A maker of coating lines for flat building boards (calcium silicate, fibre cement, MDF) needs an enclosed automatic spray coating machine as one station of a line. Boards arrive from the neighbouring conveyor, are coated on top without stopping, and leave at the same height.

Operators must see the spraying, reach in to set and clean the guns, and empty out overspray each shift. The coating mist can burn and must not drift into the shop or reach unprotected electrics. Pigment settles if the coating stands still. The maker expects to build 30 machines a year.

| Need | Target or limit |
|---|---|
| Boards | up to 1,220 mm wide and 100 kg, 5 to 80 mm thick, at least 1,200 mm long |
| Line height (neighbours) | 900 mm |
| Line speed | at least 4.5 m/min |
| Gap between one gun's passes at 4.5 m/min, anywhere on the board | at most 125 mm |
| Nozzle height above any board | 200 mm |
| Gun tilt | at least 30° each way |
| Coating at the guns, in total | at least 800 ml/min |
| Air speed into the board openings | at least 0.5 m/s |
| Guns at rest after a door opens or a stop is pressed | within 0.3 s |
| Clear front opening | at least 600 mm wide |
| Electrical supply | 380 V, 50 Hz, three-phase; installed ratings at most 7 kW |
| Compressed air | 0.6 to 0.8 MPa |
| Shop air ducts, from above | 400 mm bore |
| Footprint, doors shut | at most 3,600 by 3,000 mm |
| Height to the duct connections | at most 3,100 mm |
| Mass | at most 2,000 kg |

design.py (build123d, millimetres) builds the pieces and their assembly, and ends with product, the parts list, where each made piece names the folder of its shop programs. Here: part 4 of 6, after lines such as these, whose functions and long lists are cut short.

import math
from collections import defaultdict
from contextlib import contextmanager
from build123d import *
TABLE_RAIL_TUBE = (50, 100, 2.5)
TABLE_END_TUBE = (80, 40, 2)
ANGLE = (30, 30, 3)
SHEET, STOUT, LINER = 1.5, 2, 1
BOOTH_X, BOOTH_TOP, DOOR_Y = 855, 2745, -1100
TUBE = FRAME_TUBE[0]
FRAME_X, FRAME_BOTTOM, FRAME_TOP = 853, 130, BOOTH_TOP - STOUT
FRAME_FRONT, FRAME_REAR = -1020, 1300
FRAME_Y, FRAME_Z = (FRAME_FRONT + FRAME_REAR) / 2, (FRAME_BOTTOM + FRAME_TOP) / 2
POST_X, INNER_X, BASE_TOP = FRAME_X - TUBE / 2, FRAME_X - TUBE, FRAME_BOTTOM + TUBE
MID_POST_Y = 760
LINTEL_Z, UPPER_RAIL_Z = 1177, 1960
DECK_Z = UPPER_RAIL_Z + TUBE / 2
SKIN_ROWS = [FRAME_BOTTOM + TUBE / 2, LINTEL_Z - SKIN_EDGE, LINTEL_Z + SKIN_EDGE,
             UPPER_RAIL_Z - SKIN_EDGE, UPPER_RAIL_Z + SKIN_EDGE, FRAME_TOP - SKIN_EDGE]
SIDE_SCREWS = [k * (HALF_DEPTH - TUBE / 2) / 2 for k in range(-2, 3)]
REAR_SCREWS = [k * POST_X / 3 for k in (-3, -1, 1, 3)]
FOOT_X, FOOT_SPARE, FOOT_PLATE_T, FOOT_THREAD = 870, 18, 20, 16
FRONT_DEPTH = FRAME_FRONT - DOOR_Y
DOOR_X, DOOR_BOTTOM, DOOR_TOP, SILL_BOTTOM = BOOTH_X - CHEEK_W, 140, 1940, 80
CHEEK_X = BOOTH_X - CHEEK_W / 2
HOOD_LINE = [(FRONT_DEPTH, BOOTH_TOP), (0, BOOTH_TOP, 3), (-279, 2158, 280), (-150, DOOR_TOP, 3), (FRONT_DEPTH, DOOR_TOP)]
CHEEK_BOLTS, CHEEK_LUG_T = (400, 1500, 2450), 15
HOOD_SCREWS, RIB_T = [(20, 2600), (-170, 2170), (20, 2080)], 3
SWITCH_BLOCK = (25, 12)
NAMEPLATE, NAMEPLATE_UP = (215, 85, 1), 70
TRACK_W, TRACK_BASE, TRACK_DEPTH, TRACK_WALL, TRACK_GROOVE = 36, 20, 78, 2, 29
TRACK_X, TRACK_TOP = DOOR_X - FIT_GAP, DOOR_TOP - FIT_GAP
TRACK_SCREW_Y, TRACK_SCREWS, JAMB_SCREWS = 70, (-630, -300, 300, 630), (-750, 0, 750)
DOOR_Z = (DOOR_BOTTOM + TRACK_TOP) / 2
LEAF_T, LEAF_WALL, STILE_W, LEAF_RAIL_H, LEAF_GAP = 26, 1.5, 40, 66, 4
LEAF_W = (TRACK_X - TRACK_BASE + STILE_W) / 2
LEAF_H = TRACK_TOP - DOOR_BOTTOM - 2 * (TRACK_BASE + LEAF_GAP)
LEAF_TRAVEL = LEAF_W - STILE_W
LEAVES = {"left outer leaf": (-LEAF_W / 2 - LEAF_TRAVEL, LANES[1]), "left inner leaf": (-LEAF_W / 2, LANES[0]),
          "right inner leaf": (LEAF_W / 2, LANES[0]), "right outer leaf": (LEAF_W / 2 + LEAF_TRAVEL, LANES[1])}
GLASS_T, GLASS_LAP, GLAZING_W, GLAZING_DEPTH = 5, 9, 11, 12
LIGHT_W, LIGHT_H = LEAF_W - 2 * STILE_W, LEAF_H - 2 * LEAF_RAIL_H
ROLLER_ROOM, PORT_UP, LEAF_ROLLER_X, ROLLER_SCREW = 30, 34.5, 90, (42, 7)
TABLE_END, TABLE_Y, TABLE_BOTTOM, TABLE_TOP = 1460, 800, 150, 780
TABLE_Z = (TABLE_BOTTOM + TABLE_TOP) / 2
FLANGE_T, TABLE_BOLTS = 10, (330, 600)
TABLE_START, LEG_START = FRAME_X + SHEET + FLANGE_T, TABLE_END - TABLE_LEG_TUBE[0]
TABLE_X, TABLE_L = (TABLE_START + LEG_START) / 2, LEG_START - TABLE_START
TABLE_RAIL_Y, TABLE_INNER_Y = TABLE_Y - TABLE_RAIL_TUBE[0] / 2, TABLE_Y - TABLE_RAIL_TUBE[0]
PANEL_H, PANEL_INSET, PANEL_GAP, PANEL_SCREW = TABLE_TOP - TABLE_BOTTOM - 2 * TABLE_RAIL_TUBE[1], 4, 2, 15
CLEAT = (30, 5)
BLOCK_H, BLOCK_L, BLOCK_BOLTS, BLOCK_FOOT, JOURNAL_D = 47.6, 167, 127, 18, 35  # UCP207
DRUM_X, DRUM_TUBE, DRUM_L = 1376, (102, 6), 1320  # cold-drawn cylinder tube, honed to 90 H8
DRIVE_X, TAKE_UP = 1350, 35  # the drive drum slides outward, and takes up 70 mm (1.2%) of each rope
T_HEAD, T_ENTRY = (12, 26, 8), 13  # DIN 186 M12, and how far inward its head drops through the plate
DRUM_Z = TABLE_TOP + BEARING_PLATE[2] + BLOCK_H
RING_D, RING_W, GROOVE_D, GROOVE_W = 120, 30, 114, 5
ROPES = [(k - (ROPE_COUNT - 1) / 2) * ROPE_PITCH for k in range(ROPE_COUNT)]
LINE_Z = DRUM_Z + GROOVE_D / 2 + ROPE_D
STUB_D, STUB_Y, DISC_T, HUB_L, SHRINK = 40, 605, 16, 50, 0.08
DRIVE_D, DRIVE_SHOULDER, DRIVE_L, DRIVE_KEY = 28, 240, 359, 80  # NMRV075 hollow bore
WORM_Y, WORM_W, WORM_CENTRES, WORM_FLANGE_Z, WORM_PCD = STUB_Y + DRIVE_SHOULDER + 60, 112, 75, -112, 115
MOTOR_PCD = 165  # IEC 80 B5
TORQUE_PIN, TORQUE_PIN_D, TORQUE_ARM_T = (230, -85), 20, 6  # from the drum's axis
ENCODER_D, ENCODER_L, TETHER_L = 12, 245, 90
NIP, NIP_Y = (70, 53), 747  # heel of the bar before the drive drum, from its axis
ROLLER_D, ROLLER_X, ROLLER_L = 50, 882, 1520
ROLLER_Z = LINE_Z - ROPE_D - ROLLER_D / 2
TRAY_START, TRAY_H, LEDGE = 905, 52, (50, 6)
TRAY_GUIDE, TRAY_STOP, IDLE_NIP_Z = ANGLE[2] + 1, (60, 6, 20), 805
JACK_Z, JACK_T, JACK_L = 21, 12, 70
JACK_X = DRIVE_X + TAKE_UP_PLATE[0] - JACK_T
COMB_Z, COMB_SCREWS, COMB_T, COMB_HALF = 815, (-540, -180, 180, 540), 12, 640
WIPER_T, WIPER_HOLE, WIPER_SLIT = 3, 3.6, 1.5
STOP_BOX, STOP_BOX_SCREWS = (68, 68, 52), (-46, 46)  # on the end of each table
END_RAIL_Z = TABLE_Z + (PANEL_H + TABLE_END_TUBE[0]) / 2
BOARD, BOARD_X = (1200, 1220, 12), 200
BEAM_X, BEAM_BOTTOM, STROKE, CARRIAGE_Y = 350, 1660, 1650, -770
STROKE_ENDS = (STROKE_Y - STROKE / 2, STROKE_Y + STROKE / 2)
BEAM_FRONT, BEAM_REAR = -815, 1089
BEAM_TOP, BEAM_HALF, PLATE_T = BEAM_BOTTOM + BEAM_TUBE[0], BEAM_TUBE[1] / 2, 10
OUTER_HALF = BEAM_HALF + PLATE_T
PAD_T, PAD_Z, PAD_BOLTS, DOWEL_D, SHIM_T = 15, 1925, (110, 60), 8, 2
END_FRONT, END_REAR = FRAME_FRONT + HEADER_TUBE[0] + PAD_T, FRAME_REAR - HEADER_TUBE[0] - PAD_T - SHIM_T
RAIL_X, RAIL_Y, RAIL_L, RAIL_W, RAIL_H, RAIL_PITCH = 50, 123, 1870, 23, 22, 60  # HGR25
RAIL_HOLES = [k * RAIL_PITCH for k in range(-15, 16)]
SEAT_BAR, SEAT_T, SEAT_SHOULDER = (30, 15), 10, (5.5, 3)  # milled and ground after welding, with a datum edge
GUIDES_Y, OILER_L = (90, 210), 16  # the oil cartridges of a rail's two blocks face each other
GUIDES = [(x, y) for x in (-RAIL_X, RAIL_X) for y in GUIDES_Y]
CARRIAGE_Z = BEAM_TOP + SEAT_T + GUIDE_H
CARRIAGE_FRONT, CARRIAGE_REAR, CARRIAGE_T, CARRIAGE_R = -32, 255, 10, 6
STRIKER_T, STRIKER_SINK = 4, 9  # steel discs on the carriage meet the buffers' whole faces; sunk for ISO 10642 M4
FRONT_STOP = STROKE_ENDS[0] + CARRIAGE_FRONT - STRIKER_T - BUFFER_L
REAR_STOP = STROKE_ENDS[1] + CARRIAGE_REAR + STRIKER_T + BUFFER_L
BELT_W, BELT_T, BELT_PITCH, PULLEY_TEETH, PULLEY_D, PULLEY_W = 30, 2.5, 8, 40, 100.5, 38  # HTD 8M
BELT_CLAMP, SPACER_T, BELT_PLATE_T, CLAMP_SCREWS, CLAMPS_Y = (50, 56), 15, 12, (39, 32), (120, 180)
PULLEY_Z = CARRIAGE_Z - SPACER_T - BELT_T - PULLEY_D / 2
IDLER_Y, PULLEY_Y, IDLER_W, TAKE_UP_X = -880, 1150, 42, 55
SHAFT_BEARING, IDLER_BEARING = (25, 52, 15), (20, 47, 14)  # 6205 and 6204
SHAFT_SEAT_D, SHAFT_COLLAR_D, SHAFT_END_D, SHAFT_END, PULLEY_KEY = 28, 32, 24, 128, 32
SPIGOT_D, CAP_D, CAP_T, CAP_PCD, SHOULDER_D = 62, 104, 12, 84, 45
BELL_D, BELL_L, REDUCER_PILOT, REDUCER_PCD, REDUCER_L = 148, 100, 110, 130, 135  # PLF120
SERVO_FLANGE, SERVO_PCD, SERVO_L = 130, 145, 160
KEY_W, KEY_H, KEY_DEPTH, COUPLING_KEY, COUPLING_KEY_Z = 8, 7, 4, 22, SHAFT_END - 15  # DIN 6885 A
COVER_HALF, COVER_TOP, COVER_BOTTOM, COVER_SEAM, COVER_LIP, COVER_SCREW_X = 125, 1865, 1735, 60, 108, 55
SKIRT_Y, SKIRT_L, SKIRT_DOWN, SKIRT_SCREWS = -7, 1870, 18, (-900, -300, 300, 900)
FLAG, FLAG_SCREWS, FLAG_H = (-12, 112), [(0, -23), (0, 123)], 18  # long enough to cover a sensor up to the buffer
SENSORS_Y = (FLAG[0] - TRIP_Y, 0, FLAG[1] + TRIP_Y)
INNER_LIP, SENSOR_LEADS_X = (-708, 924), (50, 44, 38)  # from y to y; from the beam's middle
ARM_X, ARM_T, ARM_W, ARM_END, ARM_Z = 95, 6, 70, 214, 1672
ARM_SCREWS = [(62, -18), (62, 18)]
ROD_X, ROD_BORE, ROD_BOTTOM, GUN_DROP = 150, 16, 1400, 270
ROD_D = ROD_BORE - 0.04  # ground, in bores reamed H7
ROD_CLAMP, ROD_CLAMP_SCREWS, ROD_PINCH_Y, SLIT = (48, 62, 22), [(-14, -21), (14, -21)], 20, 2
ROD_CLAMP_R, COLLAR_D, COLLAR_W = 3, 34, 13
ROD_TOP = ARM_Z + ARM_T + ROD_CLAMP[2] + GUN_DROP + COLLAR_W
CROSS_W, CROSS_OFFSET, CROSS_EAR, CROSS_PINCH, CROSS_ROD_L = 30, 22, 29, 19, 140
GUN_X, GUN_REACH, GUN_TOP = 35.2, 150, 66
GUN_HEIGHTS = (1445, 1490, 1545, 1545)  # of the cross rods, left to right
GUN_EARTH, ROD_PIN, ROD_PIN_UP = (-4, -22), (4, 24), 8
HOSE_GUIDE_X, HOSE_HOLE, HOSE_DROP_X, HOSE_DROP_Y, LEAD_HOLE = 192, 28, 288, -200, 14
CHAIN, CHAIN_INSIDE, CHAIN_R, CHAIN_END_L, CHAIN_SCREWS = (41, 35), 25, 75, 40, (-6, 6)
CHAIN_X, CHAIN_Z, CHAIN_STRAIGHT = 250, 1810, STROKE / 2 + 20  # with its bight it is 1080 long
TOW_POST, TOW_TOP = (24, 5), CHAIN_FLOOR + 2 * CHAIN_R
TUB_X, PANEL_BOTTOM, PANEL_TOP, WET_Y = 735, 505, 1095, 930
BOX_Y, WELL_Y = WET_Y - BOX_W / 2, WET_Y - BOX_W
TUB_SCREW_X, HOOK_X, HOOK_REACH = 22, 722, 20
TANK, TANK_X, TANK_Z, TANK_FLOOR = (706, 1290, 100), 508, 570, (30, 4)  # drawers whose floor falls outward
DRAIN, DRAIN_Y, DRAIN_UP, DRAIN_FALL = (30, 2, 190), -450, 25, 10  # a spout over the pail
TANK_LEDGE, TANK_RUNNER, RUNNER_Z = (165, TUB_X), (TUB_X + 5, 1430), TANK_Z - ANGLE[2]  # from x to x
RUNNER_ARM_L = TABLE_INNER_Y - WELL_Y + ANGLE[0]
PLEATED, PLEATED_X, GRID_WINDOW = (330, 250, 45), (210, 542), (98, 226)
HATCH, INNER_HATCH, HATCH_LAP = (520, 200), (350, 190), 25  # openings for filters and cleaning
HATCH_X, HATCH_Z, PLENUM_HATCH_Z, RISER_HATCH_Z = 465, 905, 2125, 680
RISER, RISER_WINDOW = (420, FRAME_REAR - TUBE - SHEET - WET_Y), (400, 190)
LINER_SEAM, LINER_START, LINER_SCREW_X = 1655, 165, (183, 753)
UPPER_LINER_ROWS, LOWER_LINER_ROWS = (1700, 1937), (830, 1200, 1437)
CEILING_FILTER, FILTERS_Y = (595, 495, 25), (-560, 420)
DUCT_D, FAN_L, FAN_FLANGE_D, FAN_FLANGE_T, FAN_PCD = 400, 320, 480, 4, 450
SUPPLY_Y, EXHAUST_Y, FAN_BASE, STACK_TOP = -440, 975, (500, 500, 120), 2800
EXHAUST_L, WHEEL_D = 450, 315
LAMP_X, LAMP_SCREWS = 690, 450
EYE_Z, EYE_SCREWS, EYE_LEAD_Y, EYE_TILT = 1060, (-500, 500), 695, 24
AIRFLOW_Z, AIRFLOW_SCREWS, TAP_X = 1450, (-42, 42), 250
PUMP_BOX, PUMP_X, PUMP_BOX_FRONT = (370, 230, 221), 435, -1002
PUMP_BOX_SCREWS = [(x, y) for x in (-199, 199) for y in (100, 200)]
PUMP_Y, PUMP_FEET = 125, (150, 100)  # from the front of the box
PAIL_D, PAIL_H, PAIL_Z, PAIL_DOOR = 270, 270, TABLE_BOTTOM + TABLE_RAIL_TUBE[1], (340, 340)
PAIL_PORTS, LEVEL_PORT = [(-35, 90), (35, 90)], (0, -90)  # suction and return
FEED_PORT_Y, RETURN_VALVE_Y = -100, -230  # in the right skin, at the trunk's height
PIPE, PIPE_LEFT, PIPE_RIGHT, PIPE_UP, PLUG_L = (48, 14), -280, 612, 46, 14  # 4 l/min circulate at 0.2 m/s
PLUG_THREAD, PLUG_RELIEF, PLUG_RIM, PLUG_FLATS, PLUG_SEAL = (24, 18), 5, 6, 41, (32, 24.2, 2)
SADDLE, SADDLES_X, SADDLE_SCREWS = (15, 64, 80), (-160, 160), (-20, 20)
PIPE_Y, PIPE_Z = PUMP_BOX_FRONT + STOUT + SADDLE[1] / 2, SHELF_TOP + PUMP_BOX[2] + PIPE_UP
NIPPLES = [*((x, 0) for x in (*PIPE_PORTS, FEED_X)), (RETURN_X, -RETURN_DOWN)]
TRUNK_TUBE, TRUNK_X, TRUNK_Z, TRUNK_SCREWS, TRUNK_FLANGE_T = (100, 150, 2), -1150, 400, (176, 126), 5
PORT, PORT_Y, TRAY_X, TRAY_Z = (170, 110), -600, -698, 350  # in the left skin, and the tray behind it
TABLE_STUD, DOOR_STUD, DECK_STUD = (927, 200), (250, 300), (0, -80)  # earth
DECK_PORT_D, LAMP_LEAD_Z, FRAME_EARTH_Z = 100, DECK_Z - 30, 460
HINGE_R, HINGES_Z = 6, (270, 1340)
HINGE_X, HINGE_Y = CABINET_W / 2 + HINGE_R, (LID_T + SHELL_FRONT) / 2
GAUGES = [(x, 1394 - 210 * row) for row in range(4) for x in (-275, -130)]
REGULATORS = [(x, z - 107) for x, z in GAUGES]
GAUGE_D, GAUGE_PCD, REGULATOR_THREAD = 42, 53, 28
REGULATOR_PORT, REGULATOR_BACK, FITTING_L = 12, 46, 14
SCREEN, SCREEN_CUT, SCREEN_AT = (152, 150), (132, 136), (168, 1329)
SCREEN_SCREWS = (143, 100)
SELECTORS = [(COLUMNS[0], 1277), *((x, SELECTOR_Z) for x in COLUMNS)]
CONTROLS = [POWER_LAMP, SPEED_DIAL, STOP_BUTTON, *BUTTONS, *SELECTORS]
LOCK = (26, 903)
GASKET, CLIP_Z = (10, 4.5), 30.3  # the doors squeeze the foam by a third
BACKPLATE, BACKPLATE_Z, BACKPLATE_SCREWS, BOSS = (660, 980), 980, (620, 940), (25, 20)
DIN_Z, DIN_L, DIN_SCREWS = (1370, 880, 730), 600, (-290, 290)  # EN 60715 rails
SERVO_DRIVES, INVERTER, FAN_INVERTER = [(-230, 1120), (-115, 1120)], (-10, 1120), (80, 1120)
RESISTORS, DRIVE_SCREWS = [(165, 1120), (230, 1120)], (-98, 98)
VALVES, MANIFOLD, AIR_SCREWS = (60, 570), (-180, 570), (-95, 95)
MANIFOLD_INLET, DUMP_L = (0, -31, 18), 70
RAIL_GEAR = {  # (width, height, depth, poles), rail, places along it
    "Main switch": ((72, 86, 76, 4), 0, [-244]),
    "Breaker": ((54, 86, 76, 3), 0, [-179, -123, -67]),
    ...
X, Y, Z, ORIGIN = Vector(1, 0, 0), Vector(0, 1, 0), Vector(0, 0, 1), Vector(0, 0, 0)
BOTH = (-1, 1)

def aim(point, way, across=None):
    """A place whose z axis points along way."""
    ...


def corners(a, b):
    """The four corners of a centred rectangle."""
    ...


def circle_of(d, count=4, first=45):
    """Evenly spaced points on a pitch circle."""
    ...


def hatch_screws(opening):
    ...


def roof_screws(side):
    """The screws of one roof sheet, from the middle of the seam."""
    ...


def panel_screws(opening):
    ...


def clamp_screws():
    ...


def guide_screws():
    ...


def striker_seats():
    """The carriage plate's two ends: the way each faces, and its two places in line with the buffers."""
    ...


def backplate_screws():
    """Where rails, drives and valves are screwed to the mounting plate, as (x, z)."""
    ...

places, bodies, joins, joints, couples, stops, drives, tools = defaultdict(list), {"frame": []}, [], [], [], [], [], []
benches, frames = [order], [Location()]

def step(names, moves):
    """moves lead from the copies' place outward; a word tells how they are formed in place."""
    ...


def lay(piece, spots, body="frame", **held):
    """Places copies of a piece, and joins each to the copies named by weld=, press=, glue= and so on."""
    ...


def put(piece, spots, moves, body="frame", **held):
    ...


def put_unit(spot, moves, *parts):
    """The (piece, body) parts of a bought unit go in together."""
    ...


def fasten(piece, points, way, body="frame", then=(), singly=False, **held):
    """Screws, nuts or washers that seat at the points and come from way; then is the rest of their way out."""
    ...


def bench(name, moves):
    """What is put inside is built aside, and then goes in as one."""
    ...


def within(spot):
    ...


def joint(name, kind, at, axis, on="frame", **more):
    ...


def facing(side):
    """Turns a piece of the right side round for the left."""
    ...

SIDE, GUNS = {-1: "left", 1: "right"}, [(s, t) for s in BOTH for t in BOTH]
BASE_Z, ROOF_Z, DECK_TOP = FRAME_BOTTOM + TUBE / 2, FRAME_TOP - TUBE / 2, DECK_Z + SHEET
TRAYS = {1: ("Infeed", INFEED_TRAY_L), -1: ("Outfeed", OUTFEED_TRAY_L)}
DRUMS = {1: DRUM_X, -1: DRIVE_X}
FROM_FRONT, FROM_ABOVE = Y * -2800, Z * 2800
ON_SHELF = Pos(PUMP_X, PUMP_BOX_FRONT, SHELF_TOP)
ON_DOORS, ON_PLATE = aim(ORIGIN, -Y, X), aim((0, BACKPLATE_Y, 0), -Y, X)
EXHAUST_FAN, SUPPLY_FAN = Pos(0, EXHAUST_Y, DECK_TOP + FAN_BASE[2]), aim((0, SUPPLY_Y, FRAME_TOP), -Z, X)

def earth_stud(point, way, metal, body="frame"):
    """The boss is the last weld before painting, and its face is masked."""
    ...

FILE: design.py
def weld_beam():
    """The beam with its rail seats, cheeks, stop bridges and end plates."""
    beam = put("Beam", Pos(0, (BEAM_FRONT + BEAM_REAR) / 2, (BEAM_BOTTOM + BEAM_TOP) / 2), [])
    put("Rail seat", [Pos(t * RAIL_X, RAIL_Y, BEAM_TOP) * facing(t) for t in BOTH], Z * 50, weld=beam)
    for name, y, stop, end, out in (("Idler cheek", IDLER_Y, FRONT_STOP, END_FRONT, -1), ("Drive cheek", PULLEY_Y, REAR_STOP, END_REAR, 1)):
        cheeks = [put(name, Pos(t * (BEAM_HALF + PLATE_T / 2), y, PULLEY_Z), X * t * 50, weld=beam)[0] for t in BOTH]
        put("Stop bridge", Pos(0, stop + out * PLATE_T / 2, BEAM_TOP), Z * 100, weld=cheeks)
        put("Beam end plate", aim((0, end, PAD_Z), Y * -out, X * out), Y * out * 50, weld=cheeks)
    return beam

def fit_idler(side):
    """The idler on its take-up axle; gives the pulley."""
    body, half, width = f"{side} idler", IDLER_W / 2, IDLER_BEARING[2]
    with within(aim((0, IDLER_Y, PULLEY_Z), X, Y)):
        with bench(body, Y * -160):
            idler = put("Idler pulley", Pos(), [], body)
            for t in BOTH:
                _, outer = put_unit(aim((0, 0, t * (half - width)), Z * t), Z * t * 30,
                                    ("Idler inner ring", "frame"), ("Idler outer ring", body))
                joins.append([outer, idler[0], "press"])
        put("Idler spacer", [Pos(), Rot(180, 0, 0)], Y * -120)
        put("Idler axle", Pos(), Z * 190)
        fasten("Cap screw M8x90", [(END_FRONT - IDLER_Y, 0, t * TAKE_UP_X) for t in BOTH], -X)
        joint(body, "hinge", ORIGIN, -Z)
    return idler[0]


def fit_servo(side, s):
    """Pulley, shaft, bearings, coupling, reducer and servo on the outer side of a beam."""
    body, rotor, width = f"{side} pulley", f"{side} servo", SHAFT_BEARING[2]
    with within(aim((0, PULLEY_Y, PULLEY_Z), X * s, Z)):
        pulley = put("Drive pulley", Pos(), X * -160, body)
        with bench(f"{side} pulley shaft", Z * -240):
            shaft = put("Pulley shaft", Pos(), [], body)
            put("Pulley key", Pos(SHAFT_SEAT_D / 2 - KEY_DEPTH, 0, 0), X * 20, body)
        put("Pulley spacer", Pos(0, 0, PULLEY_W / 2), Z * 120, body)
        for t, housing in ((-1, "Bearing cap"), (1, "Bell housing")):
            with within(aim((0, 0, t * OUTER_HALF), Z * t, X)):
                inner, _ = put_unit(Pos(0, 0, -width), Z * 70, ("Shaft inner ring", body), ("Shaft outer ring", "frame"))
                joins.append([inner, shaft[0], "press"])
                put(housing, Pos(), Z * 70)
                fasten("Cap screw M8x20", [(x, y, CAP_T) for x, y in circle_of(CAP_PCD)], Z)
        put("Coupling key", Pos(SHAFT_END_D / 2 - KEY_DEPTH, 0, COUPLING_KEY_Z), [X * 10, Z * 100], body)
        coupling = put("Coupling", Pos(0, 0, SHAFT_END - 30), Z * 100, body, clamp=shaft)
        with within(Pos(0, 0, OUTER_HALF + BELL_L)):
            _, output, sun = put_unit(Pos(), Z * 70, ("Reducer case", "frame"), ("Reducer output", body), ("Reducer input", rotor))
            fasten("Bolt M8x25", [(x, y, 12) for x, y in circle_of(REDUCER_PCD)], Z, singly=True)
            motor = put_unit(Pos(0, 0, REDUCER_L), Z * 70, ("Servo motor", "frame"), ("Servo rotor", rotor))
            fasten("Cap screw M8x25", [(x, y, REDUCER_L + 12) for x, y in circle_of(SERVO_PCD)], Z)
    joins.extend([[pulley[0], shaft[0], "clamp"], [coupling[0], output, "clamp"], [sun, motor[1], "clamp"]])
    for name in (body, rotor):
        joint(name, "hinge", (0, PULLEY_Y, PULLEY_Z), -X)
    return pulley[0], motor, [sun, output]


def fit_chain_end(spot, screw, body="frame", then=()):
    with within(spot):
        put("Chain end", Pos(), Z * 60, body)
        fasten(screw, [(x, 0, (CHAIN[1] - CHAIN_INSIDE) / 2) for x in CHAIN_SCREWS], Z, body, then)


def fit_carriage(body):
    """Plate, belt spacers, flag and arms on the guide blocks; gives the plate, a striker of each end and the rod clamps."""
    with within(Pos(0, CARRIAGE_Y, CARRIAGE_Z)):
        put("Belt spacer", [Pos(0, y, -SPACER_T / 2) for y in CLAMPS_Y], Z * 200, body)
        with bench(f"{body} plate", Z * 200):
            plate, strikers = put("Carriage plate", Pos(), [], body), []
            for way, seats in striker_seats():
                strikers.append(put("Striker", [aim(seat, way) for seat in seats], way * 20, body)[0])
                fasten("Sunk screw M4x12", [Vector(seat) + way * STRIKER_T for seat in seats], way, body)
        fasten("Cap screw M6x16", [(x, y, CARRIAGE_T) for x, y in guide_screws()], Z, body)
        fasten("Cap screw M5x40", [(x, y, CARRIAGE_T) for x, y in clamp_screws()], Z, body)
        put("Sensor flag", Pos(0, 0, CARRIAGE_T), Z * 200, body)
        fasten("Button screw M5x10", [(x, y, CARRIAGE_T + STOUT) for x, y in FLAG_SCREWS], Z, body)
        clamps = []
        for t in BOTH:
            with within(facing(t)):
                w, _, h = ROD_CLAMP
                with bench(f"{body} arm {SIDE[t]}", Z * 320):
                    arm = put("Gun arm", Pos(0, 0, CARRIAGE_T), [], body)
                    put("Tow post", Pos(0, 0, ARM_Z - CARRIAGE_Z), X * 30, body, weld=arm)
                    fit_chain_end(Pos(CHAIN_X, 0, TOW_TOP - CARRIAGE_Z), "Button screw M5x10", body)
                    put("Arm grommet", Pos(HOSE_GUIDE_X, 0, ARM_Z - CARRIAGE_Z), Z * 20, body)
                    with within(Pos(ROD_X, 0, ARM_Z + ARM_T - CARRIAGE_Z)):
                        clamps += put("Rod clamp", Pos(), Z * 160, body)
                        fasten("Cap screw M6x30", [(x, y, h) for x, y in ROD_CLAMP_SCREWS], Z, body)
                        fasten("Cap screw M6x40", [(w / 2, ROD_PINCH_Y, h / 2)], X, body)
                fasten("Cap screw M8x16", [(x, y, CARRIAGE_T + ARM_T) for x, y in ARM_SCREWS], Z, body)
    return plate[0], strikers, clamps


def fit_traverse(s):
    """One reciprocator, built on a bench and lifted between the headers; gives its rod clamps."""
    side = SIDE[s]
    body = f"{side} traverse"
    ends = [y - CARRIAGE_Y for y in STROKE_ENDS]
    with within(Pos(s * BEAM_X, 0, 0)):
        joint(body, "slide", (0, CARRIAGE_Y, CARRIAGE_Z), Y, range=ends)
        with bench(body, [Z * -340, Y * -400, X * -s * 80, FROM_FRONT]):
            beam = weld_beam()
            for t in BOTH:
                put("Inner lip", Pos(t * BEAM_HALF, sum(INNER_LIP) / 2, COVER_BOTTOM) * facing(t), X * t * 50, glue=beam)
                guide = lay("Guide rail", Pos(t * RAIL_X, RAIL_Y, BEAM_TOP + SEAT_T))
                guide += lay("Guide block", [Pos(t * RAIL_X, CARRIAGE_Y + y, BEAM_TOP + SEAT_T) * facing(-end)
                                             for end, y in zip(BOTH, GUIDES_Y)], body)
                benches[-1].append(step(guide, Z * 250))
                under = [v for v in RAIL_HOLES if any(abs(RAIL_Y + v - CARRIAGE_Y - y) < RAIL_PITCH for _, y in GUIDES)]
                for batch in ([v for v in RAIL_HOLES if v not in under], under):
                    fasten("Cap screw M6x20", [(t * RAIL_X, RAIL_Y + v, BEAM_TOP + SEAT_T + RAIL_H - 9) for v in batch], Z)
                benches[-1][-1]["aside"] = {name: [0, len(under) * RAIL_PITCH, 0] for name in guide[1:]}
            buffers = [put("Buffer", [aim((t * RAIL_X, y, CARRIAGE_Z + CARRIAGE_T / 2), way) for t in BOTH], [way * 15, Z * 200])[0]
                       for y, way in ((FRONT_STOP, Y), (REAR_STOP, -Y))]
            idler = fit_idler(side)
            pulley, motor, gearing = fit_servo(side, s)
            grip = put("Belt clamp", [Pos(0, CARRIAGE_Y + y, PULLEY_Z + PULLEY_D / 2) for y in CLAMPS_Y], Z * 200, body)[0]
            belt = put("Belt", Pos(0, (IDLER_Y + PULLEY_Y) / 2, PULLEY_Z), "threaded")[0]
            plate, strikers, clamps = fit_carriage(body)
            with bench(f"{side} drive cover", Z * 260):
                cover = put("Front drive cover", Pos(0, 0, COVER_TOP), [])
                put("Rear drive cover", Pos(0, 0, COVER_TOP), Y * 50, weld=cover)
                put("Proximity sensor", [Pos(0, y, COVER_TOP) for y in SENSORS_Y], Z * 40)
                put("Sensor nut", [aim((0, y, COVER_TOP - SHEET), -Z) for y in SENSORS_Y], Z * -140)
            bridges = (FRONT_STOP - PLATE_T / 2, REAR_STOP + PLATE_T / 2)
            fasten("Button screw M5x10", [(t * COVER_SCREW_X, y, COVER_TOP) for t in BOTH for y in bridges], Z)
            for t in BOTH:  # with the skirts off, belt and blocks are serviced in place
                with within(Pos(0, SKIRT_Y, COVER_TOP) * facing(t)):
                    with bench(f"{body} skirt {SIDE[t]}", [X * 15, Y * -t * 2000]):
                        skirt = put("Cover skirt", Pos(), [])
                        put("Slot lip", Pos(0, 0, COVER_BOTTOM - COVER_TOP), Z * -20, glue=skirt)
                    fasten("Tapping screw 4.2x9.5", [(COVER_HALF, y, -SKIRT_DOWN) for y in SKIRT_SCREWS], X)
        put("Beam shim", aim((0, END_REAR, PAD_Z), Y, X), [Z * -400, Y * 200])
        ends_bolts = ((END_FRONT + PLATE_T, Y, {"Washer M12": 0, "Bolt M12x25": 2.5}), (END_REAR - PLATE_T, -Y, {"Bolt M12x25": 0}))
        for k, (y, way, stack) in enumerate(ends_bolts):
            put("Dowel", aim((0, y, PAD_Z), -way), way * 30, press=[f"Beam pad-{2 * k + (s + 3) // 2}"])
            for piece, seat in stack.items():
                fasten(piece, [Vector(u, y, PAD_Z + v) + way * seat for u, v in corners(*PAD_BOLTS)], way,
                       then=[X * s * 250 + way * 20, Z * -55, X * s * 600])
    stops.extend({"joint": body, "at": end, "between": pair} for end, *pair in zip(ends, strikers, buffers))
    couples.extend([{"follows": f"{side} pulley", "drive": body, "between": [pulley, grip], "belt": belt,
                     "ratio": 360 / (PULLEY_TEETH * BELT_PITCH)},
                    {"follows": f"{side} idler", "drive": f"{side} pulley", "between": [idler, pulley], "belt": belt},
                    {"follows": f"{side} servo", "drive": f"{side} pulley", "ratio": 5, "between": gearing, "unit": True}])
    # 7.2 N m x 5 x 0.94 on a pitch radius of 50.9 mm, three times that at the peak
    drives.append({"joint": body, "by": motor, "rated": 660, "peak": 1980, "speed": 2000, "brake": False})
    tools.append({"on": plate, "at": [s * BEAM_X, CARRIAGE_Y, ROD_BOTTOM], "payload_kg": 23})
    return clamps


def gun_frame(s, t):
    """The floor under the rod on side t of beam s; +X points away from the beam."""
    return Pos(s * BEAM_X + t * ROD_X, CARRIAGE_Y, 0) * facing(t)


def fit_gun(s, t, rod_clamp):
    """A rod that slides and swivels in the arm's clamp, a cross clamp that slides on it, and a gun that tilts."""
    k = GUNS.index((s, t))
    mount, holder, gun, z = f"mount {k + 1}", f"holder {k + 1}", f"gun {k + 1}", GUN_HEIGHTS[k]
    with within(gun_frame(s, t)):
        out = FROM_FRONT * t
        rod = put("Gun rod", Pos(0, 0, ROD_BOTTOM), [Z * -350, out], mount)
        put("Collar", Pos(0, 0, ROD_TOP - COLLAR_W), [Y * -70 * t, Z * -400, out], mount, clamp=rod)
        benches[-1][-1]["aside"] = {rod[0]: [0, 0, -30]}
        put("Collar", Pos(0, 0, ARM_Z - COLLAR_W), [Z * -290, out], mount, clamp=rod)
        with bench(gun, [Z * -200, out]), within(Pos(0, 0, z)):
            cross = put("Cross clamp", Pos(), [], holder)
            fasten("Cap screw M6x30", [(-CROSS_W / 2, -CROSS_PINCH, 0)], -X, holder)
            fasten("Cap screw M6x30", [(0, CROSS_OFFSET + CROSS_PINCH, -CROSS_W / 2)], -Z, holder)
            with within(Pos(0, CROSS_OFFSET, 0)):
                bar = put("Cross rod", aim((-13 * s * t, 0, 0), X), X * 120, gun)
                put("Collar", aim((20 - GUN_X, 0, 0), -X), X * -90, gun, clamp=bar)
                put("Spray gun", Pos(GUN_X, 0, 0), X * 90, gun)
                fasten("Set screw M8x10", [(GUN_X, ROD_D / 2 + 10, 0)], Y, gun)
        pin = put("Rod pin", aim((0, -ROD_PIN[1] / 2, ROD_BOTTOM + ROD_PIN_UP), Y), Y * -40 * t, mount, press=rod)
        joint(mount, "turn-slide", (0, 0, ARM_Z), Z, f"{SIDE[s]} traverse", range={"slide": [-GUN_DROP, 0], "turn": [-45, 45]},
              holds_by=[rod_clamp, rod[0]])
        low, high = ROD_BOTTOM + ROD_PIN_UP + (ROD_PIN[0] + CROSS_W) / 2 - z, ARM_Z - 2 - GUN_TOP - z
        joint(holder, "slide", (0, 0, z), Z, mount, range=[low, high], holds_by=cross + rod)
        stops.extend([{"joint": holder, "at": low, "between": cross + pin},
                      {"joint": holder, "at": high, "between": [f"Spray gun-{k + 1}", f"Arm grommet-{k + 1}"]}])
        # The hoses end swivel and tilt near 45 degrees each way; the tilt is listed as far as the metal allows
        swing = {"range": [-137, 173]} if z + GUN_REACH > ARM_Z else {}  # a gun set high meets its arm
        joint(gun, "hinge", (0, CROSS_OFFSET, z), X, holder, holds_by=cross + bar, **swing)


def fit_wet_zone(grids):
    """Liners, traverses, guns, lamps, filters and the inner panel."""
    with bench("upper rear liner", [Y * -20, Z * -250, FROM_FRONT]):
        put("Upper rear liner", Pos(0, WET_Y, LINER_SEAM), [])
        put("Lead grommet", [aim((s * LAMP_X, WET_Y, LAMP_LEAD_Z), -Y) for s in BOTH], Y * -20)
    clamps = [clamp for s in BOTH for clamp in fit_traverse(s)]
    for s in BOTH:
        with within(Pos(s * INNER_X, FRAME_Y, (LINTEL_Z + UPPER_RAIL_Z) / 2) * Rot(0, 90 - 90 * s, 0)):
            put("Side liner", Pos(), [Z * -s * 345, X * -60, FROM_FRONT])
        for z in (LINTEL_Z, UPPER_RAIL_Z):
            fasten("Button screw M5x12", [(s * (INNER_X - LINER), FRAME_Y + y, z) for y in SIDE_SCREWS[1::2]], X * -s,
                   then=[X * -s * 70, Z * (1500 - z), FROM_FRONT])
        with bench(f"{SIDE[s]} rear liner", [Y * -20, X * -s * 70, FROM_FRONT]):
            liner = put("Lower rear liner", Pos(0, WET_Y - LINER / 2, TABLE_TOP) * facing(s), [])
            with within(aim((s * HATCH_X, WET_Y, HATCH_Z), Y, X)):
                fit_hatch("Inner hatch", liner, LINER)
        put("Beam seal", Pos(s * BEAM_X, WET_Y - LINER, BEAM_BOTTOM), [Z * -110, FROM_FRONT], glue=liner)
        for x, rows in zip(LINER_SCREW_X, (LOWER_LINER_ROWS, LOWER_LINER_ROWS[1:])):
            for heights, drop in ((rows, 20), (UPPER_LINER_ROWS, 300)):
                fasten("Tapping screw 4.2x9.5", [(s * x, WET_Y - LINER, z) for z in heights], -Y,
                       then=[X * -s * 120, Z * -drop, FROM_FRONT])
    for (s, t), clamp in zip(GUNS, clamps):
        fit_gun(s, t, clamp)
    put("Booth lamp", [Pos(s * LAMP_X, FRAME_Y, DECK_Z) for s in BOTH], [Z * -250, FROM_FRONT])
    fasten("Button screw M5x10", [(s * LAMP_X, FRAME_Y + t * LAMP_SCREWS, DECK_TOP) for s in BOTH for t in BOTH], Z)
    fit_roller("middle roller", 0, [Z * 80, FROM_FRONT])
    for t, grid in zip(BOTH, grids):
        put("Pleated filter", [Pos(s * x, t * BOX_Y, TABLE_TOP) for s in BOTH for x in PLEATED_X], [Z * 60, FROM_FRONT], rests=[grid])
    with bench("inner panel", [Z * 25, Y * -300]):
        panel = put("Inner panel", Pos(0, -WET_Y - SHEET, PANEL_BOTTOM), [])
        put("Panel hook", [Pos(s * HOOK_X, -WET_Y, TABLE_TOP) for s in BOTH], Y * 50, weld=panel, rests=grids[:1])
    with within(aim((0, WET_Y + RISER[1] + SHEET, RISER_HATCH_Z), Y, X)):
        fit_hatch("Inner hatch")  # in line with the cross duct, which is scraped out through it
    # The switch reads the drop across the riser's window, which falls with the flow: it opens under 160 Pa, or 0.88 m3/s,
    # while (0.88 - 0.6) / 0.53 = 0.5 m/s still enters the board openings
    with within(aim((0, WET_Y + RISER[1] + SHEET, AIRFLOW_Z), Y, -X)):
        put("Airflow switch", Pos(), Z * 120)
        fasten("Tapping screw 4.2x9.5", [(x, 0, 3) for x in AIRFLOW_SCREWS], Z)


def fit_roller(name, x, moves):
    """A roller that carries the ropes' upper run, and is turned by them."""
    put_unit(aim((x, 0, ROLLER_Z), Y), moves, ("Roller axle", "frame"), ("Roller shell", name))
    for t in BOTH:
        fasten("Bolt M8x16", [(x, t * (ROLLER_L / 2 + 5), ROLLER_Z)], Y * t, then=moves)
    joint(name, "hinge", (x, 0, ROLLER_Z), -Y)


def fit_paint_supply():
    with within(ON_SHELF):
        with bench("paint pump", Y * -400):
            put("Paint pump", Pos(0, PUMP_Y, 0), [])
            put("Paint strainer", aim((0, PUMP_Y + 62, 24), Y), Y * 20)
            put("Paint regulator", aim((0, PUMP_Y + 62, 176), Y, X), Y * 20)
        fasten("Button screw M6x12", [(x, PUMP_Y + y, 5) for x, y in corners(*PUMP_FEET)], Z, singly=True)
        y, top = PIPE_Y - PUMP_BOX_FRONT, PUMP_BOX[2]
        with bench("pump box", Y * -300):
            hat = put("Pump box", Pos(), [])
            put("Pump box front", Pos(), Y * -30, weld=hat)
            put("Header saddle", [Pos(x, y, top) for x in SADDLES_X], Z * 30)
            fasten("Button screw M6x12", [(x, y + v, top - STOUT) for x in SADDLES_X for v in SADDLE_SCREWS], -Z)
            with within(Pos(-PUMP_X, y, top + PIPE_UP)):
                put("Paint header", Pos(), X * -420)
                for x, way in ((PIPE_LEFT, -X), (PIPE_RIGHT, X)):  # with the plugs out, a brush goes right through
                    put("Plug seal", aim((x, 0, 0), way), way * 20)
                    put("Header plug", aim(X * x + way * PLUG_SEAL[2], way, Z), way * 30)
                put("Hose nipple", [aim((x, PIPE[0] / 2, z), Y) for x, z in NIPPLES], Y * 40)
            fasten("Set screw M8x10", [(x, y, top + PIPE_UP + PIPE[0] / 2 + 10) for x in SADDLES_X], Z)
        fasten("Button screw M5x10", [(x, v, STOUT) for x, v in PUMP_BOX_SCREWS], Z)


def fit_fan(name, casing, wheel, watts, rpm, moves):
    """A duct fan in the current frame, blowing along +Z."""
    fan = put_unit(Pos(), moves, (casing, "frame"), (wheel, name))
    joint(name, "hinge", ORIGIN, Z)
    torque = watts / (rpm * math.pi / 30)
    drives.append({"joint": name, "by": fan, "rated": round(torque, 1), "peak": round(2.2 * torque), "speed": 6 * rpm, "brake": False})


def fit_hatch(cover, sheet=None, t=SHEET):
    """A screwed cover on z = 0; a sheet that is named gets its clinch nuts first."""
    opening, cover_t = (HATCH, SHEET) if cover == "Service hatch" else (INNER_HATCH, LINER)
    if sheet:
        fasten("Clinch nut M6", [(x, y, -t) for x, y in hatch_screws(opening)], -Z, press=sheet)
    put(cover, Pos(), Z * 100)
    fasten("Button screw M6x12", [(x, y, cover_t) for x, y in hatch_screws(opening)], Z)


def flanged_duct(shell, spot):
    flange = put("Duct flange", spot, [])
    put(shell, spot * Pos(0, 0, FAN_FLANGE_T), Z * 30, weld=flange)


def fit_air_and_roof(decks):
    """The exhaust draws 1.0 m3/s against 700 Pa and the supply gives 0.6, so air enters the board openings at 0.8 m/s."""
    for y, deck_sheet in zip(FILTERS_Y, decks):
        put("Ceiling filter", [Pos(s * BEAM_X, y, DECK_TOP) for s in BOTH], Z * 800, rests=[deck_sheet])
    ring, t = circle_of(FAN_PCD), FAN_FLANGE_T
    with within(EXHAUST_FAN):
        fit_fan("exhaust fan", "Exhaust casing", "Exhaust wheel", 2200, 2850, Z * 700)
        fasten("Bolt M6x12", [(x, y, t) for x, y in ring], Z, singly=True)
        with bench("exhaust stack", Z * 400):
            flanged_duct("Exhaust stack", Pos(0, 0, EXHAUST_L))
        fasten("Bolt M6x16", [(x, y, EXHAUST_L + t) for x, y in ring], Z)
        fasten("Lock nut M6", [(x, y, EXHAUST_L - t) for x, y in ring], -Z, singly=True)
    put("Rear roof", Pos(0, FRAME_Y, FRAME_TOP), Z * 100)
    with bench("front roof", Z * 400):
        put("Front roof", Pos(0, FRAME_Y, FRAME_TOP), [])
        with bench("intake collar", Z * 50):
            flanged_duct("Intake collar", Pos(0, SUPPLY_Y, BOOTH_TOP))
        with within(SUPPLY_FAN):
            fit_fan("supply fan", "Fan casing", "Fan impeller", 750, 1400, Z * 50)
            fasten("Bolt M6x20", [(x, y, -STOUT - t) for x, y in ring], -Z)
            fasten("Lock nut M6", [(x, y, t) for x, y in ring], Z, singly=True)
    fasten("Button screw M5x12", [(x, FRAME_Y + y, BOOTH_TOP) for side in BOTH for x, y in roof_screws(side)], Z)


def fit_front():
    """The cheeks and the hood: welded, dressed and powder coated, then bolted on from inside."""
    with within(Pos(0, DOOR_Y, 0)):
        for s in BOTH:
            with bench(f"{SIDE[s]} cheek", Y * -150):
                band = put("Cheek band", Pos(s * CHEEK_X, 0, 0), [])
                inner = put("Inner cheek plate", Pos(s * (DOOR_X + SHEET / 2), 0, 0), X * -s * 30, weld=band)
                put("Cheek lug", [Pos(s * CHEEK_X, FRONT_DEPTH, z) * Rot(0, 90 - 90 * s, 0) for z in CHEEK_BOLTS], Y * 30, weld=inner)
                fasten("Clinch nut M6", [(s * (DOOR_X + SHEET), y, z) for y, z in HOOD_SCREWS], X * s, press=inner)
                lugs = [f"Cheek lug-{len(places['Cheek lug']) - k}" for k in range(len(CHEEK_BOLTS))]
                put("Outer cheek plate", Pos(s * (BOOTH_X - SHEET / 2), 0, 0), X * s * 30, weld=band + lugs)
            fasten("Bolt M12x100", [(s * POST_X, FRONT_DEPTH + TUBE, z) for z in CHEEK_BOLTS], Y)
        with bench("hood", Y * -400):
            hood = put("Hood", Pos(), [])
            put("Hood rib", [Pos(k * (TRACK_X - RIB_T / 2), 0, 0) for k in (-1, 0, 1)], Y * 350, weld=hood)
            put("Switch block", [Pos(x, y, DOOR_TOP + SHEET + SWITCH_BLOCK[1] / 2) for x, y in LEAVES.values()], Y * 150, weld=hood)
            nose, chin = (Vector(0, *p[:2]) for p in HOOD_LINE[2:4])
            up = (nose - chin).normalized()
            put("Nameplate", aim(chin + up * NAMEPLATE_UP, X.cross(up), X), X.cross(up) * 30, glue=hood)
        for s in BOTH:
            put("Packer", [aim((s * TRACK_X, y, z), X * s, Y) for y, z in HOOD_SCREWS], Y * -400)
            fasten("Button screw M6x12", [(s * (TRACK_X - RIB_T), y, z) for y, z in HOOD_SCREWS], X * -s)


def build_leaf(name):
    """Two rails and two stiles screwed together round a gasketed pane."""
    put("Pane", Pos(), [], name)
    put("Glazing gasket", Pos(), "wound", name)
    put("Leaf rail", Pos(0, 0, -LEAF_H / 2), Z * -30, name)
    top = put("Leaf rail", Pos(0, 0, LEAF_H / 2) * Rot(180, 0, 0), Z * 30, name)
    for s in BOTH:
        with within(facing(s) * Pos(LEAF_ROLLER_X, 0, -LEAF_H / 2)):
            put("Leaf roller", Pos(), Z * -40, name)
            put("Tapping screw 2.9x9.5", aim((*ROLLER_SCREW, ROLLER_ROOM - 2), -Z), Z * -50, name)
    put("Door magnet", Pos(0, 0, LEAF_H / 2 - ROLLER_ROOM), Z * 40, name, glue=top)
    for s in BOTH:
        stile = put("Leaf stile", Pos(s * LEAF_W / 2, 0, 0) * Rot(0, 0, 90 * s), X * s * 30, name)
        web = LIGHT_W / 2 + GLAZING_DEPTH + LEAF_WALL
        put("Tapping screw 4.2x32", [aim((s * web, 0, t * (LEAF_H / 2 - PORT_UP)), X * s) for t in BOTH], X * s * 65, name)
        for t in BOTH:
            put("Leaf shoe", aim((s * (LEAF_W - STILE_W) / 2, 0, t * LEAF_H / 2), Z * -t, X), Z * t * 20, name, glue=stile)


def fit_doors():
    with within(Pos(0, DOOR_Y, 0)):
        with bench("sliding doors", Y * -400):
            put("Sill track", Pos(0, 0, DOOR_BOTTOM), [])
            for k, (name, (x, y)) in enumerate(LEAVES.items()):
                with within(Pos(x, y, DOOR_Z)):
                    with bench(name, Z * 40):
                        build_leaf(name)
                    # A leaf only stands on its rollers, and is lifted into the head track to take it out
                    joint(name, "slide", ORIGIN, X * (-1) ** k, range=[0, LEAF_TRAVEL * (2 if "outer" in name else 1)], lifts_off=True)
            put("Head track", Pos(0, 0, TRACK_TOP) * Rot(0, 180, 0), Z * 40)
            for s in BOTH:
                put("Jamb", Pos(s * TRACK_X, 0, DOOR_Z) * Rot(0, -90 * s, 0), X * s * 60)
        screws = [(x, DOOR_Z - s * (DOOR_Z - DOOR_BOTTOM - TRACK_WALL), Z * s) for s in BOTH for x in TRACK_SCREWS]
        screws += [(s * (TRACK_X - TRACK_WALL), DOOR_Z + z, X * -s) for s in BOTH for z in JAMB_SCREWS]
        for x, z, way in screws:  # driven from inside the booth
            if way != Z:
                put("Packer", aim(Vector(x, TRACK_SCREW_Y, z) - way * TRACK_WALL, -way, Y), Y * -400)
            fasten("Tapping screw 4.2x13", [(x, TRACK_SCREW_Y, z)], way,
                   then=[way * 22, Z * (LINTEL_Z - z), Y * 400, Z * -170, X * 2000])
        put("Door switch", [Pos(x, y, DOOR_TOP + SHEET + SWITCH_BLOCK[1]) for x, y in LEAVES.values()], [Z * 120, Y * 300, Z * 800])


def fit_skins():
    """The ceiling filters slide out through the side hatches, and the rear paint filters through the rear ones."""
    for s, name in zip(BOTH, ("Outfeed skin", "Infeed skin")):
        face, x = s * (FRAME_X + SHEET), FRAME_X if s > 0 else -FRAME_X - SHEET
        with bench(f"{SIDE[s]} lower skin", [X * s * 4, Z * 35, X * s * 150]):
            put(name, Pos(x, FRAME_Y, FRAME_BOTTOM), [])
            put("Rope wiper", Pos(s * FRAME_X, 0, COMB_Z) * facing(-s), X * -s * 30)
            put("Rope comb", Pos(s * (FRAME_X - WIPER_T), 0, COMB_Z) * facing(-s), X * -s * 30)
            fasten("Tapping screw 4.2x16", [(face, y, COMB_Z) for y in COMB_SCREWS], X * s)
            if s > 0:
                put("Deck grommet", aim((FRAME_X, FEED_PORT_Y, TRUNK_Z), X), X * 30)
                put("Hose grommet", aim((FRAME_X, EYE_LEAD_Y, EYE_Z), X), X * 30)
                put("Board sensor", Pos(face, 0, EYE_Z), X * 30)
                fasten("Button screw M5x10", [(FRAME_X, y, EYE_Z) for y in EYE_SCREWS], -X)
                put("Return valve", aim((face, RETURN_VALVE_Y, TRUNK_Z), X, Y), X * 90)
                put("Ring nut", aim((FRAME_X, RETURN_VALVE_Y, TRUNK_Z), -X), X * -50)
            else:
                put("Port edging", Pos(face, PORT_Y, TRUNK_Z), "wound")  # pushed on round the edge
        put("Side skin", Pos(x, FRAME_Y, LINTEL_Z), X * s * 100)
        with bench(f"{SIDE[s]} plenum skin", X * s * 100):
            skin = put("Plenum skin", Pos(x, FRAME_Y, UPPER_RAIL_Z), [])
            for y in FILTERS_Y:
                with within(aim((face, y, PLENUM_HATCH_Z), X * s, Y)):
                    fit_hatch("Service hatch", skin)
        fasten("Button screw M5x12", [(face, FRAME_Y + y, z) for y in SIDE_SCREWS for z in SKIN_ROWS], X * s)
    with bench("lower rear skin", Y * 50):
        skin = put("Lower rear skin", Pos(0, FRAME_REAR, FRAME_BOTTOM), [])
        for s in BOTH:
            with within(aim((s * HATCH_X, FRAME_REAR + SHEET, HATCH_Z), Y, X)):
                fit_hatch("Service hatch", skin)
    put("Rear skin", [Pos(0, FRAME_REAR, z) for z in (LINTEL_Z, UPPER_RAIL_Z)], Y * 50)
    fasten("Button screw M5x12", [(x, FRAME_REAR + SHEET, z) for x in REAR_SCREWS for z in SKIN_ROWS], Y)


def weld_table(s):
    """An end table with the runners of its tray and tank; gives both pairs, and the pail's shelf."""
    kind, tray = TRAYS[s]
    leg_x, tray_x, cleat_in = (LEG_START + TABLE_END) / 2, TRAY_START + tray / 2, PANEL_INSET + SHEET + CLEAT[1] / 2
    ends = put("Table end rail", [Pos(TABLE_END - TABLE_END_TUBE[1] / 2, 0, z) for z in (2 * TABLE_Z - END_RAIL_Z, END_RAIL_Z)], [])
    ledges, sills, tank_runners = [], [], []
    for t in BOTH:
        y, out = t * TABLE_RAIL_Y, Y * t * 80
        leg = put("Table leg", Pos(leg_x, y, TABLE_Z), out, weld=ends)
        sill, top = (put(name, Pos(TABLE_X, y, TABLE_Z + k * (PANEL_H + TABLE_RAIL_TUBE[1]) / 2), out, weld=leg)
                     for k, name in zip(BOTH, ("Table rail", "Table rail" if s > 0 else "Slotted rail")))
        sills += sill
        flange = put("Table flange", Pos(TABLE_START, t * MID_POST_Y, TABLE_Z), X * -30, weld=sill + top)
        put("Panel cleat", [Pos(TABLE_X + k * (TABLE_L / 2 - PANEL_SCREW), t * (TABLE_Y - cleat_in), TABLE_Z) for k in BOTH],
            out, weld=sill + top)
        put("Panel cleat", Pos(TABLE_END - cleat_in, t * (TABLE_INNER_Y - PANEL_SCREW), TABLE_Z) * Rot(0, 0, 90), X * 30, weld=leg)
        put("Table foot plate", Pos(leg_x, y, TABLE_BOTTOM - FOOT_PLATE_T), Z * -30, weld=leg)
        put("Bearing plate" if s > 0 else "Slide plate", Pos(DRUMS[s], y, TABLE_TOP), Z * 30, weld=leg + top)
        put("Roller lug", Pos(ROLLER_X, t * ROLLER_L / 2, TABLE_TOP) * facing(t), Z * 30, weld=top)
        ledges += put(f"{kind} ledge", Pos(tray_x, y + 8 * t, TABLE_TOP + LEDGE[1] / 2), Z * 130, weld=top)
        arms = [put("Runner arm", aim((x, t * (TABLE_INNER_Y - RUNNER_ARM_L / 2), RUNNER_Z), -Z, Y), [Y * -t * 60, X * -700], weld=post)[0]
                for x, post in ((LEG_START + 6, leg), (TABLE_START, flange))]
        tank_runners += put("Tank runner", Pos(sum(TANK_RUNNER) / 2, t * WELL_Y, RUNNER_Z) * facing(-t), X * -700, weld=arms)
        if s < 0:
            put("Jack lug", Pos(JACK_X, y, TABLE_TOP), Z * 130, weld=top)
        if s == t == -1:
            spot = aim((DRIVE_X - TORQUE_PIN[0], -TABLE_Y, DRUM_Z + TORQUE_PIN[1]), -Y, X)
            put("Torque pin", spot, out, weld=put("Torque pad", spot, out, weld=top))
        if s == t == 1:
            put("Weld boss", aim((DRUM_X, TABLE_Y, DRUM_Z - TETHER_L), Y), out, weld=top)
    ledge_top, heel = TABLE_TOP + LEDGE[1], tray / 2 + TRAY_GUIDE
    tray_runners = put("Tray runner", [Pos(tray_x + k * heel, 0, ledge_top) * Rot(0, 0, 90 * k) for k in BOTH], Z * 130, weld=ledges)
    put("Tray stop", Pos(tray_x, TABLE_Y + TRAY_STOP[1] / 2, ledge_top + TRAY_STOP[2] / 2), Z * 130, weld=ledges[1:])
    if s > 0:  # 5 mm from the rings, it shuts off the nips of the return run
        put("Idle nip bar", Pos(tray_x + heel, 0, IDLE_NIP_Z) * Rot(0, 0, -90), Z * 130, weld=tray_runners[1:])
    shelf = put("Pail shelf", Pos(TABLE_X, 0, PAIL_Z) * Rot(0, 180, 0), Z * -150, weld=sills)
    earth_stud((TABLE_STUD[0], -s * TABLE_INNER_Y, TABLE_STUD[1]), Y * s, sills[::s][:1])
    put("Table foot", [Pos(leg_x, t * TABLE_RAIL_Y, 0) for t in BOTH], Z * -60)
    return tray_runners, tank_runners, shelf

def fit_table(s):
    """A table is bolted to the booth's mid posts, and takes its side panels and roller; gives its runners and shelf."""
    with within(facing(s)):
        with bench(f"{SIDE[s]} table", X * 200):
            rests = weld_table(s)
        for t in BOTH:
            fasten("Bolt M12x110", [(TABLE_START, t * MID_POST_Y, z) for z in TABLE_BOLTS], X, then=[X * 60, Y * t * 200])
        for t in BOTH:
            with within(Pos(TABLE_X, t * (TABLE_Y - PANEL_INSET), TABLE_Z) * facing(-t)):
                put("Trunk panel" if (s, t) == (-1, 1) else "Table side panel", Pos(), Y * -50)
                fasten("Button screw M5x10", [(x, 0, z) for x, z in panel_screws(TABLE_L)], -Y)
    fit_roller(f"{SIDE[s]} roller", s * ROLLER_X, [Z * 60, X * s * 700])
    return rests


def close_table(s, tray_runners, tank_runners, shelf):
    """The recovery tank draws out through the table's end, and the drip tray sideways from between the ropes."""
    kind, width = TRAYS[s]
    ledges = [f"Tank ledge-{k + (s > 0)}" for k in (1, 3)]
    with within(facing(s)):
        with bench(f"{SIDE[s]} tank", X * 1400), within(Pos(TANK_X, 0, TANK_Z)):
            tank = put("Recovery tank", Pos(), [])
            for t, ledge, runner in zip(BOTH, ledges[::s], tank_runners):
                put("Tank end", Pos(0, t * (TANK[1] - SHEET) / 2, 0), Y * t * 30, weld=tank, rests=[ledge, runner])
            put("Drain spigot", Pos(TANK[0] / 2, DRAIN_Y, DRAIN_UP) * Rot(0, 90 + DRAIN_FALL, 0), X * 30, weld=tank)
            put("Tank handle", aim((TANK[0] / 2, 0, TANK[2] / 2), X, Y), X * 200, weld=tank)
        with within(Pos(TABLE_END - PANEL_INSET, 0, TABLE_Z) * Rot(0, 0, 90)):
            put("Table end panel", Pos(), Y * -50)
            fasten("Thumb screw", [(x, 0, z) for x, z in panel_screws(2 * TABLE_INNER_Y)], -Y)
        with within(Pos(TABLE_X, DRAIN_Y, PAIL_Z)):
            if s > 0:
                with bench("paint pail", X * 600):
                    put("Paint pail", Pos(), [], rests=shelf)
                    put("Level probe", Pos(*LEVEL_PORT, PAIL_H + 8), Z * 250)
            else:
                put("Catch pail", Pos(), X * 600, rests=shelf)
        with within(aim((TABLE_END, 0, END_RAIL_Z), X, Y)):
            put("Stop box", Pos(), Z * 80)
            fasten("Tapping screw 4.2x9.5", [(x, 0, 3) for x in STOP_BOX_SCREWS], Z)
            put("Emergency stop", Pos(0, 0, STOP_BOX[2]), Z * 60)
        with bench(f"{kind.lower()} tray", Y * -2200), within(Pos(TRAY_START + width / 2, 0, TABLE_TOP + LEDGE[1] + ANGLE[2])):
            tray = put(f"{kind} tray", Pos(), [], rests=tray_runners)
            for t in BOTH:
                put(f"{kind} tray end", Pos(0, t * (TABLE_Y - SHEET / 2), 0), Y * t * 30, weld=tray)


def hang_hammer_bolts():
    """The drive drum's nip guard and four T-head bolts travel with its pillow blocks."""
    foot, spots = BLOCK_FOOT - BLOCK_H, corners(BLOCK_BOLTS, 2 * TABLE_RAIL_Y)
    with bench("nip guard", X * 200):
        bar = put("Nip bar", aim((NIP[0], 0, NIP[1]), -Z, -Y), [])
        for t in BOTH:
            put("Nip bracket", Pos(BLOCK_BOLTS / 2, t * TABLE_RAIL_Y, foot) * facing(t), Y * t * 30, weld=bar)
    put("Hammer bolt", [aim((x, y, TABLE_TOP - DRUM_Z), -Z, X) for x, y in spots], Z * -60)
    feet = [Vector(x, y, foot + ANGLE[2] * (x > 0)) for x, y in spots]
    put("Washer M12", [Pos(p) for p in feet], Z * 100)
    put("Nut M12", [Pos(p + Z * 2.5) for p in feet], Z * 100)


def fit_drum(s, body, rear_stub):
    """A drum in two pillow blocks: each stub is welded at its inner end only, and the rings are bonded on afterwards."""
    with within(Pos(s * DRUMS[s], 0, DRUM_Z)):
        with bench(body, [X * T_ENTRY] * (s < 0) + [Z * 25, X * s * 300]):
            shell = put("Drum tube", aim(ORIGIN, Y), [], body)
            stubs = []
            for t, name in zip(BOTH, ("Drum stub", rear_stub)):
                with within(facing(t)), bench(f"{body} {name.lower()}", Y * 120):
                    stubs += put(name, aim((0, STUB_Y, 0), Y, Z), [], body)
                    put("Drum cap", aim((0, DRUM_L / 2, 0), Y), Y * -80, body, weld=stubs[-1:] + shell)
            rings = [put("Drum ring", aim((0, y, 0), Y), Y * (STUB_Y + DRIVE_L + RING_W - y), body, glue=shell)[0] for y in ROPES]
            for t, stub in zip(BOTH, stubs):
                with within(facing(t)):
                    put("Slinger", aim((0, TABLE_INNER_Y - 15, 0), Y), Y * 260, body, press=[stub])
                    insert = aim((0, TABLE_RAIL_Y, 0), Y, Z) * Rot(0, 0, -60)
                    unit = lay("Pillow block", Pos(0, TABLE_RAIL_Y, 0)) + lay("Bearing insert", insert, body)
                    benches[-1].append(step(unit, Y * 240))
                    with within(insert):
                        for x, y in circle_of(JOURNAL_D + 16, 3, 0)[:2]:
                            fasten("Set screw M8x8", [(x, y, 19)], Vector(x, y).normalized(), body)
            if s < 0:
                hang_hammer_bolts()
        if s > 0:
            feet = [Vector(x, y, BLOCK_FOOT - BLOCK_H) for x, y in corners(BLOCK_BOLTS, 2 * TABLE_RAIL_Y)]
            fasten("Washer M12", feet, Z)
            fasten("Bolt M12x35", [p + Z * 2.5 for p in feet], Z)
        joint(body, "hinge", ORIGIN, -Y)
    return rings, stubs[1]


def fit_conveyor():
    driven, _ = fit_drum(-1, "conveyor", "Drive stub")
    idle, stub = fit_drum(1, "idle drum", "Encoder stub")
    for t in BOTH:
        with within(facing(-1) * Pos(0, t * TABLE_RAIL_Y, TABLE_TOP + JACK_Z)), bench(f"{SIDE[t]} jack screw", [X * -28, Z * 130]):
            put("Bolt M10x70", aim((DRIVE_X - BLOCK_L / 2 - JACK_L, 0, 0), -X), [])
            put("Nut M10", aim((JACK_X, 0, 0), -X), X * 55)
    # The pre-stretched ropes are spliced in place, each under the same 200 N on a spring balance; the splice isn't drawn
    ropes = put("Rope", [Pos(0, y, DRUM_Z) for y in ROPES], "threaded")
    with within(Pos(-DRIVE_X, WORM_Y, DRUM_Z)):
        put("Drum key", aim((0, 0, DRIVE_D / 2 - KEY_DEPTH), Y, Z), Z * 30, "conveyor")
        with bench("gearmotor", Y * 200):
            unit = lay("Worm case", Pos()) + lay("Worm wheel", aim(ORIGIN, Y, Z), "conveyor")
            unit += lay("Worm", Pos(WORM_CENTRES, 0, WORM_FLANGE_Z), "conveyor motor")
            benches[-1].append(step(unit, []))
            with within(aim((WORM_CENTRES, 0, WORM_FLANGE_Z), -Z, X)):
                motor = put_unit(Pos(), Z * 60, ("Conveyor motor", "frame"), ("Conveyor rotor", "conveyor motor"))
                fasten("Bolt M10x25", [(x, y, 12) for x, y in circle_of(MOTOR_PCD)], Z, singly=True)
                joint("conveyor motor", "hinge", ORIGIN, Z)
            put("Torque arm", Pos(0, -WORM_W / 2, 0), Y * -60)
            fasten("Cap screw M8x20", [(x, -WORM_W / 2 - TORQUE_ARM_T, z) for x, z in circle_of(WORM_PCD)], -Y)
        fasten("End washer", [(0, 60, 0)], Y, "conveyor")
        fasten("Lock washer", [(0, 65, 0)], Y, "conveyor")
        fasten("Bolt M10x25", [(0, 67, 0)], Y, "conveyor")
    with within(aim((DRUM_X, TABLE_Y + BOSS[1], DRUM_Z), Y, -X)):
        _, hub = put_unit(Pos(), Z * 60, ("Encoder case", "frame"), ("Encoder hub", "idle drum"))
        joins.append([hub, stub, "clamp"])
        fasten("Bolt M8x16", [(0, -TETHER_L, 1)], Z)
    couples.extend([{"follows": "conveyor motor", "drive": "conveyor", "ratio": 100, "between": unit[:0:-1], "unit": True},
                    {"follows": "idle drum", "drive": "conveyor", "between": [idle[0], driven[0]], "belt": ropes[0]}])
    # 5.1 N m x 100 x 0.53 at 14 rpm: 5.2 m/min on the ropes
    drives.append({"joint": "conveyor", "by": motor, "rated": 270, "peak": 400, "speed": 84, "brake": False})
    for name in ("left roller", "middle roller", "right roller"):
        couples.append({"follows": name, "drive": "conveyor", "between": bodies[name] + driven[:1], "belt": ropes[0]})
    put("Board", Pos(BOARD_X, 0, LINE_Z), X * 2200, "board")
    joint("board", "slide", (BOARD_X, 0, LINE_Z), -X, range=[0, BOARD_X + TABLE_END + BOARD[0] / 2], loose=True)


def fit_mounting_plate():
    with within(ON_PLATE):
        with bench("mounting plate", Z * 400):
            put("Mounting plate", Pos(), [])
            rails = put("DIN rail", [Pos(0, z) for z in DIN_Z], Z * 30)
            for name, (_, rail, spots) in RAIL_GEAR.items():
                put(name, [Pos(x, DIN_Z[rail]) for x in spots], Z * 150, snap=[rails[rail]])
            for name, spots in (("Servo drive", SERVO_DRIVES), ("Inverter", [INVERTER]), ("Fan inverter", [FAN_INVERTER]),
                                ("Braking resistor", RESISTORS), ("Valve island", [VALVES])):
                put(name, [Pos(*p) for p in spots], Z * 200)
            with bench("air manifold", Z * 200), within(Pos(*MANIFOLD)):
                put("Air manifold", Pos(), [])
                put("Dump valve", aim(MANIFOLD_INLET, -Y, X), Y * -30)
            for points, seat in zip(backplate_screws(), (1, 3)):
                fasten("Tapping screw 4.2x9.5", [(x, z, seat) for x, z in points], Z)
        fasten("Bolt M8x16", [(x, BACKPLATE_Z + z, 0) for x, z in corners(*BACKPLATE_SCREWS)], Z)


def fit_gauges(body):
    for x, z in GAUGES:
        put_unit(Pos(x, z), Z * 50, ("Gauge", body), ("Gauge dial", body))
    fasten("Tapping screw 2.9x9.5", [(x + u, z + v, 2) for x, z in GAUGES for u, v in circle_of(GAUGE_PCD, 3, 90)], Z, body)
    put("Air regulator", [Pos(*p) for p in REGULATORS], Z * -90, body)
    put("Regulator nut", [Pos(*p) for p in REGULATORS], Z * 45, body)
    fasten("Air fitting", [(x + s * REGULATOR_PORT, z, -REGULATOR_BACK) for x, z in REGULATORS for s in BOTH], -Z, body)


def fit_controls(body):
    kinds = ("Power lamp", "Speed dial", "Emergency stop", "Start button", "Stop button", "Cycle start button", "Cycle stop button")
    for name, spot in zip(kinds, CONTROLS):
        put(name, Pos(*spot), Z * 85, body)
    put("Selector", [Pos(*p) for p in SELECTORS], Z * 85, body)
    put_unit(Pos(*LOCK), Z * 60, ("Lock barrel", body), ("Lock handle", "cabinet lock"))
    put("Ring nut", [aim((x, z, -SHEET), -Z) for x, z in (*CONTROLS, LOCK)], Z * -55, body)
    put("Touch screen", Pos(*SCREEN_AT), Z * 85, body)
    fasten("Cap screw M3x6", [(SCREEN_AT[0] + x, SCREEN_AT[1] + z, -SHEET) for x, z in corners(*SCREEN_SCREWS)], -Z, body)


def hang_door(s, name, equip, **more):
    """A door drops on its two pins, and circlips keep it there."""
    body = name.lower()
    with bench(body, [Z * 36, Y * -120]):
        door = put(name, Pos(), [], body)
        put("Hinge socket", [Pos(s * HINGE_X, HINGE_Y, z) for z in HINGES_Z], X * s * 20, body, weld=door)
        if s < 0:
            put("Keeper", Pos(0, 0, LOCK[1]), Y * 50, body, weld=door)
        earth_stud((s * DOOR_STUD[0], SHEET, DOOR_STUD[1]), Y, door, body)
        with within(ON_DOORS):
            equip(body)
    for k, z in enumerate(HINGES_Z, 2 + s):
        put("Hinge clip", Pos(s * HINGE_X, HINGE_Y, z + CLIP_Z) * facing(-s), X * s * 20, snap=[f"Hinge pin-{k}"])
    joint(body, "hinge", (s * HINGE_X, HINGE_Y, HINGES_Z[0]), Z * s, **more)
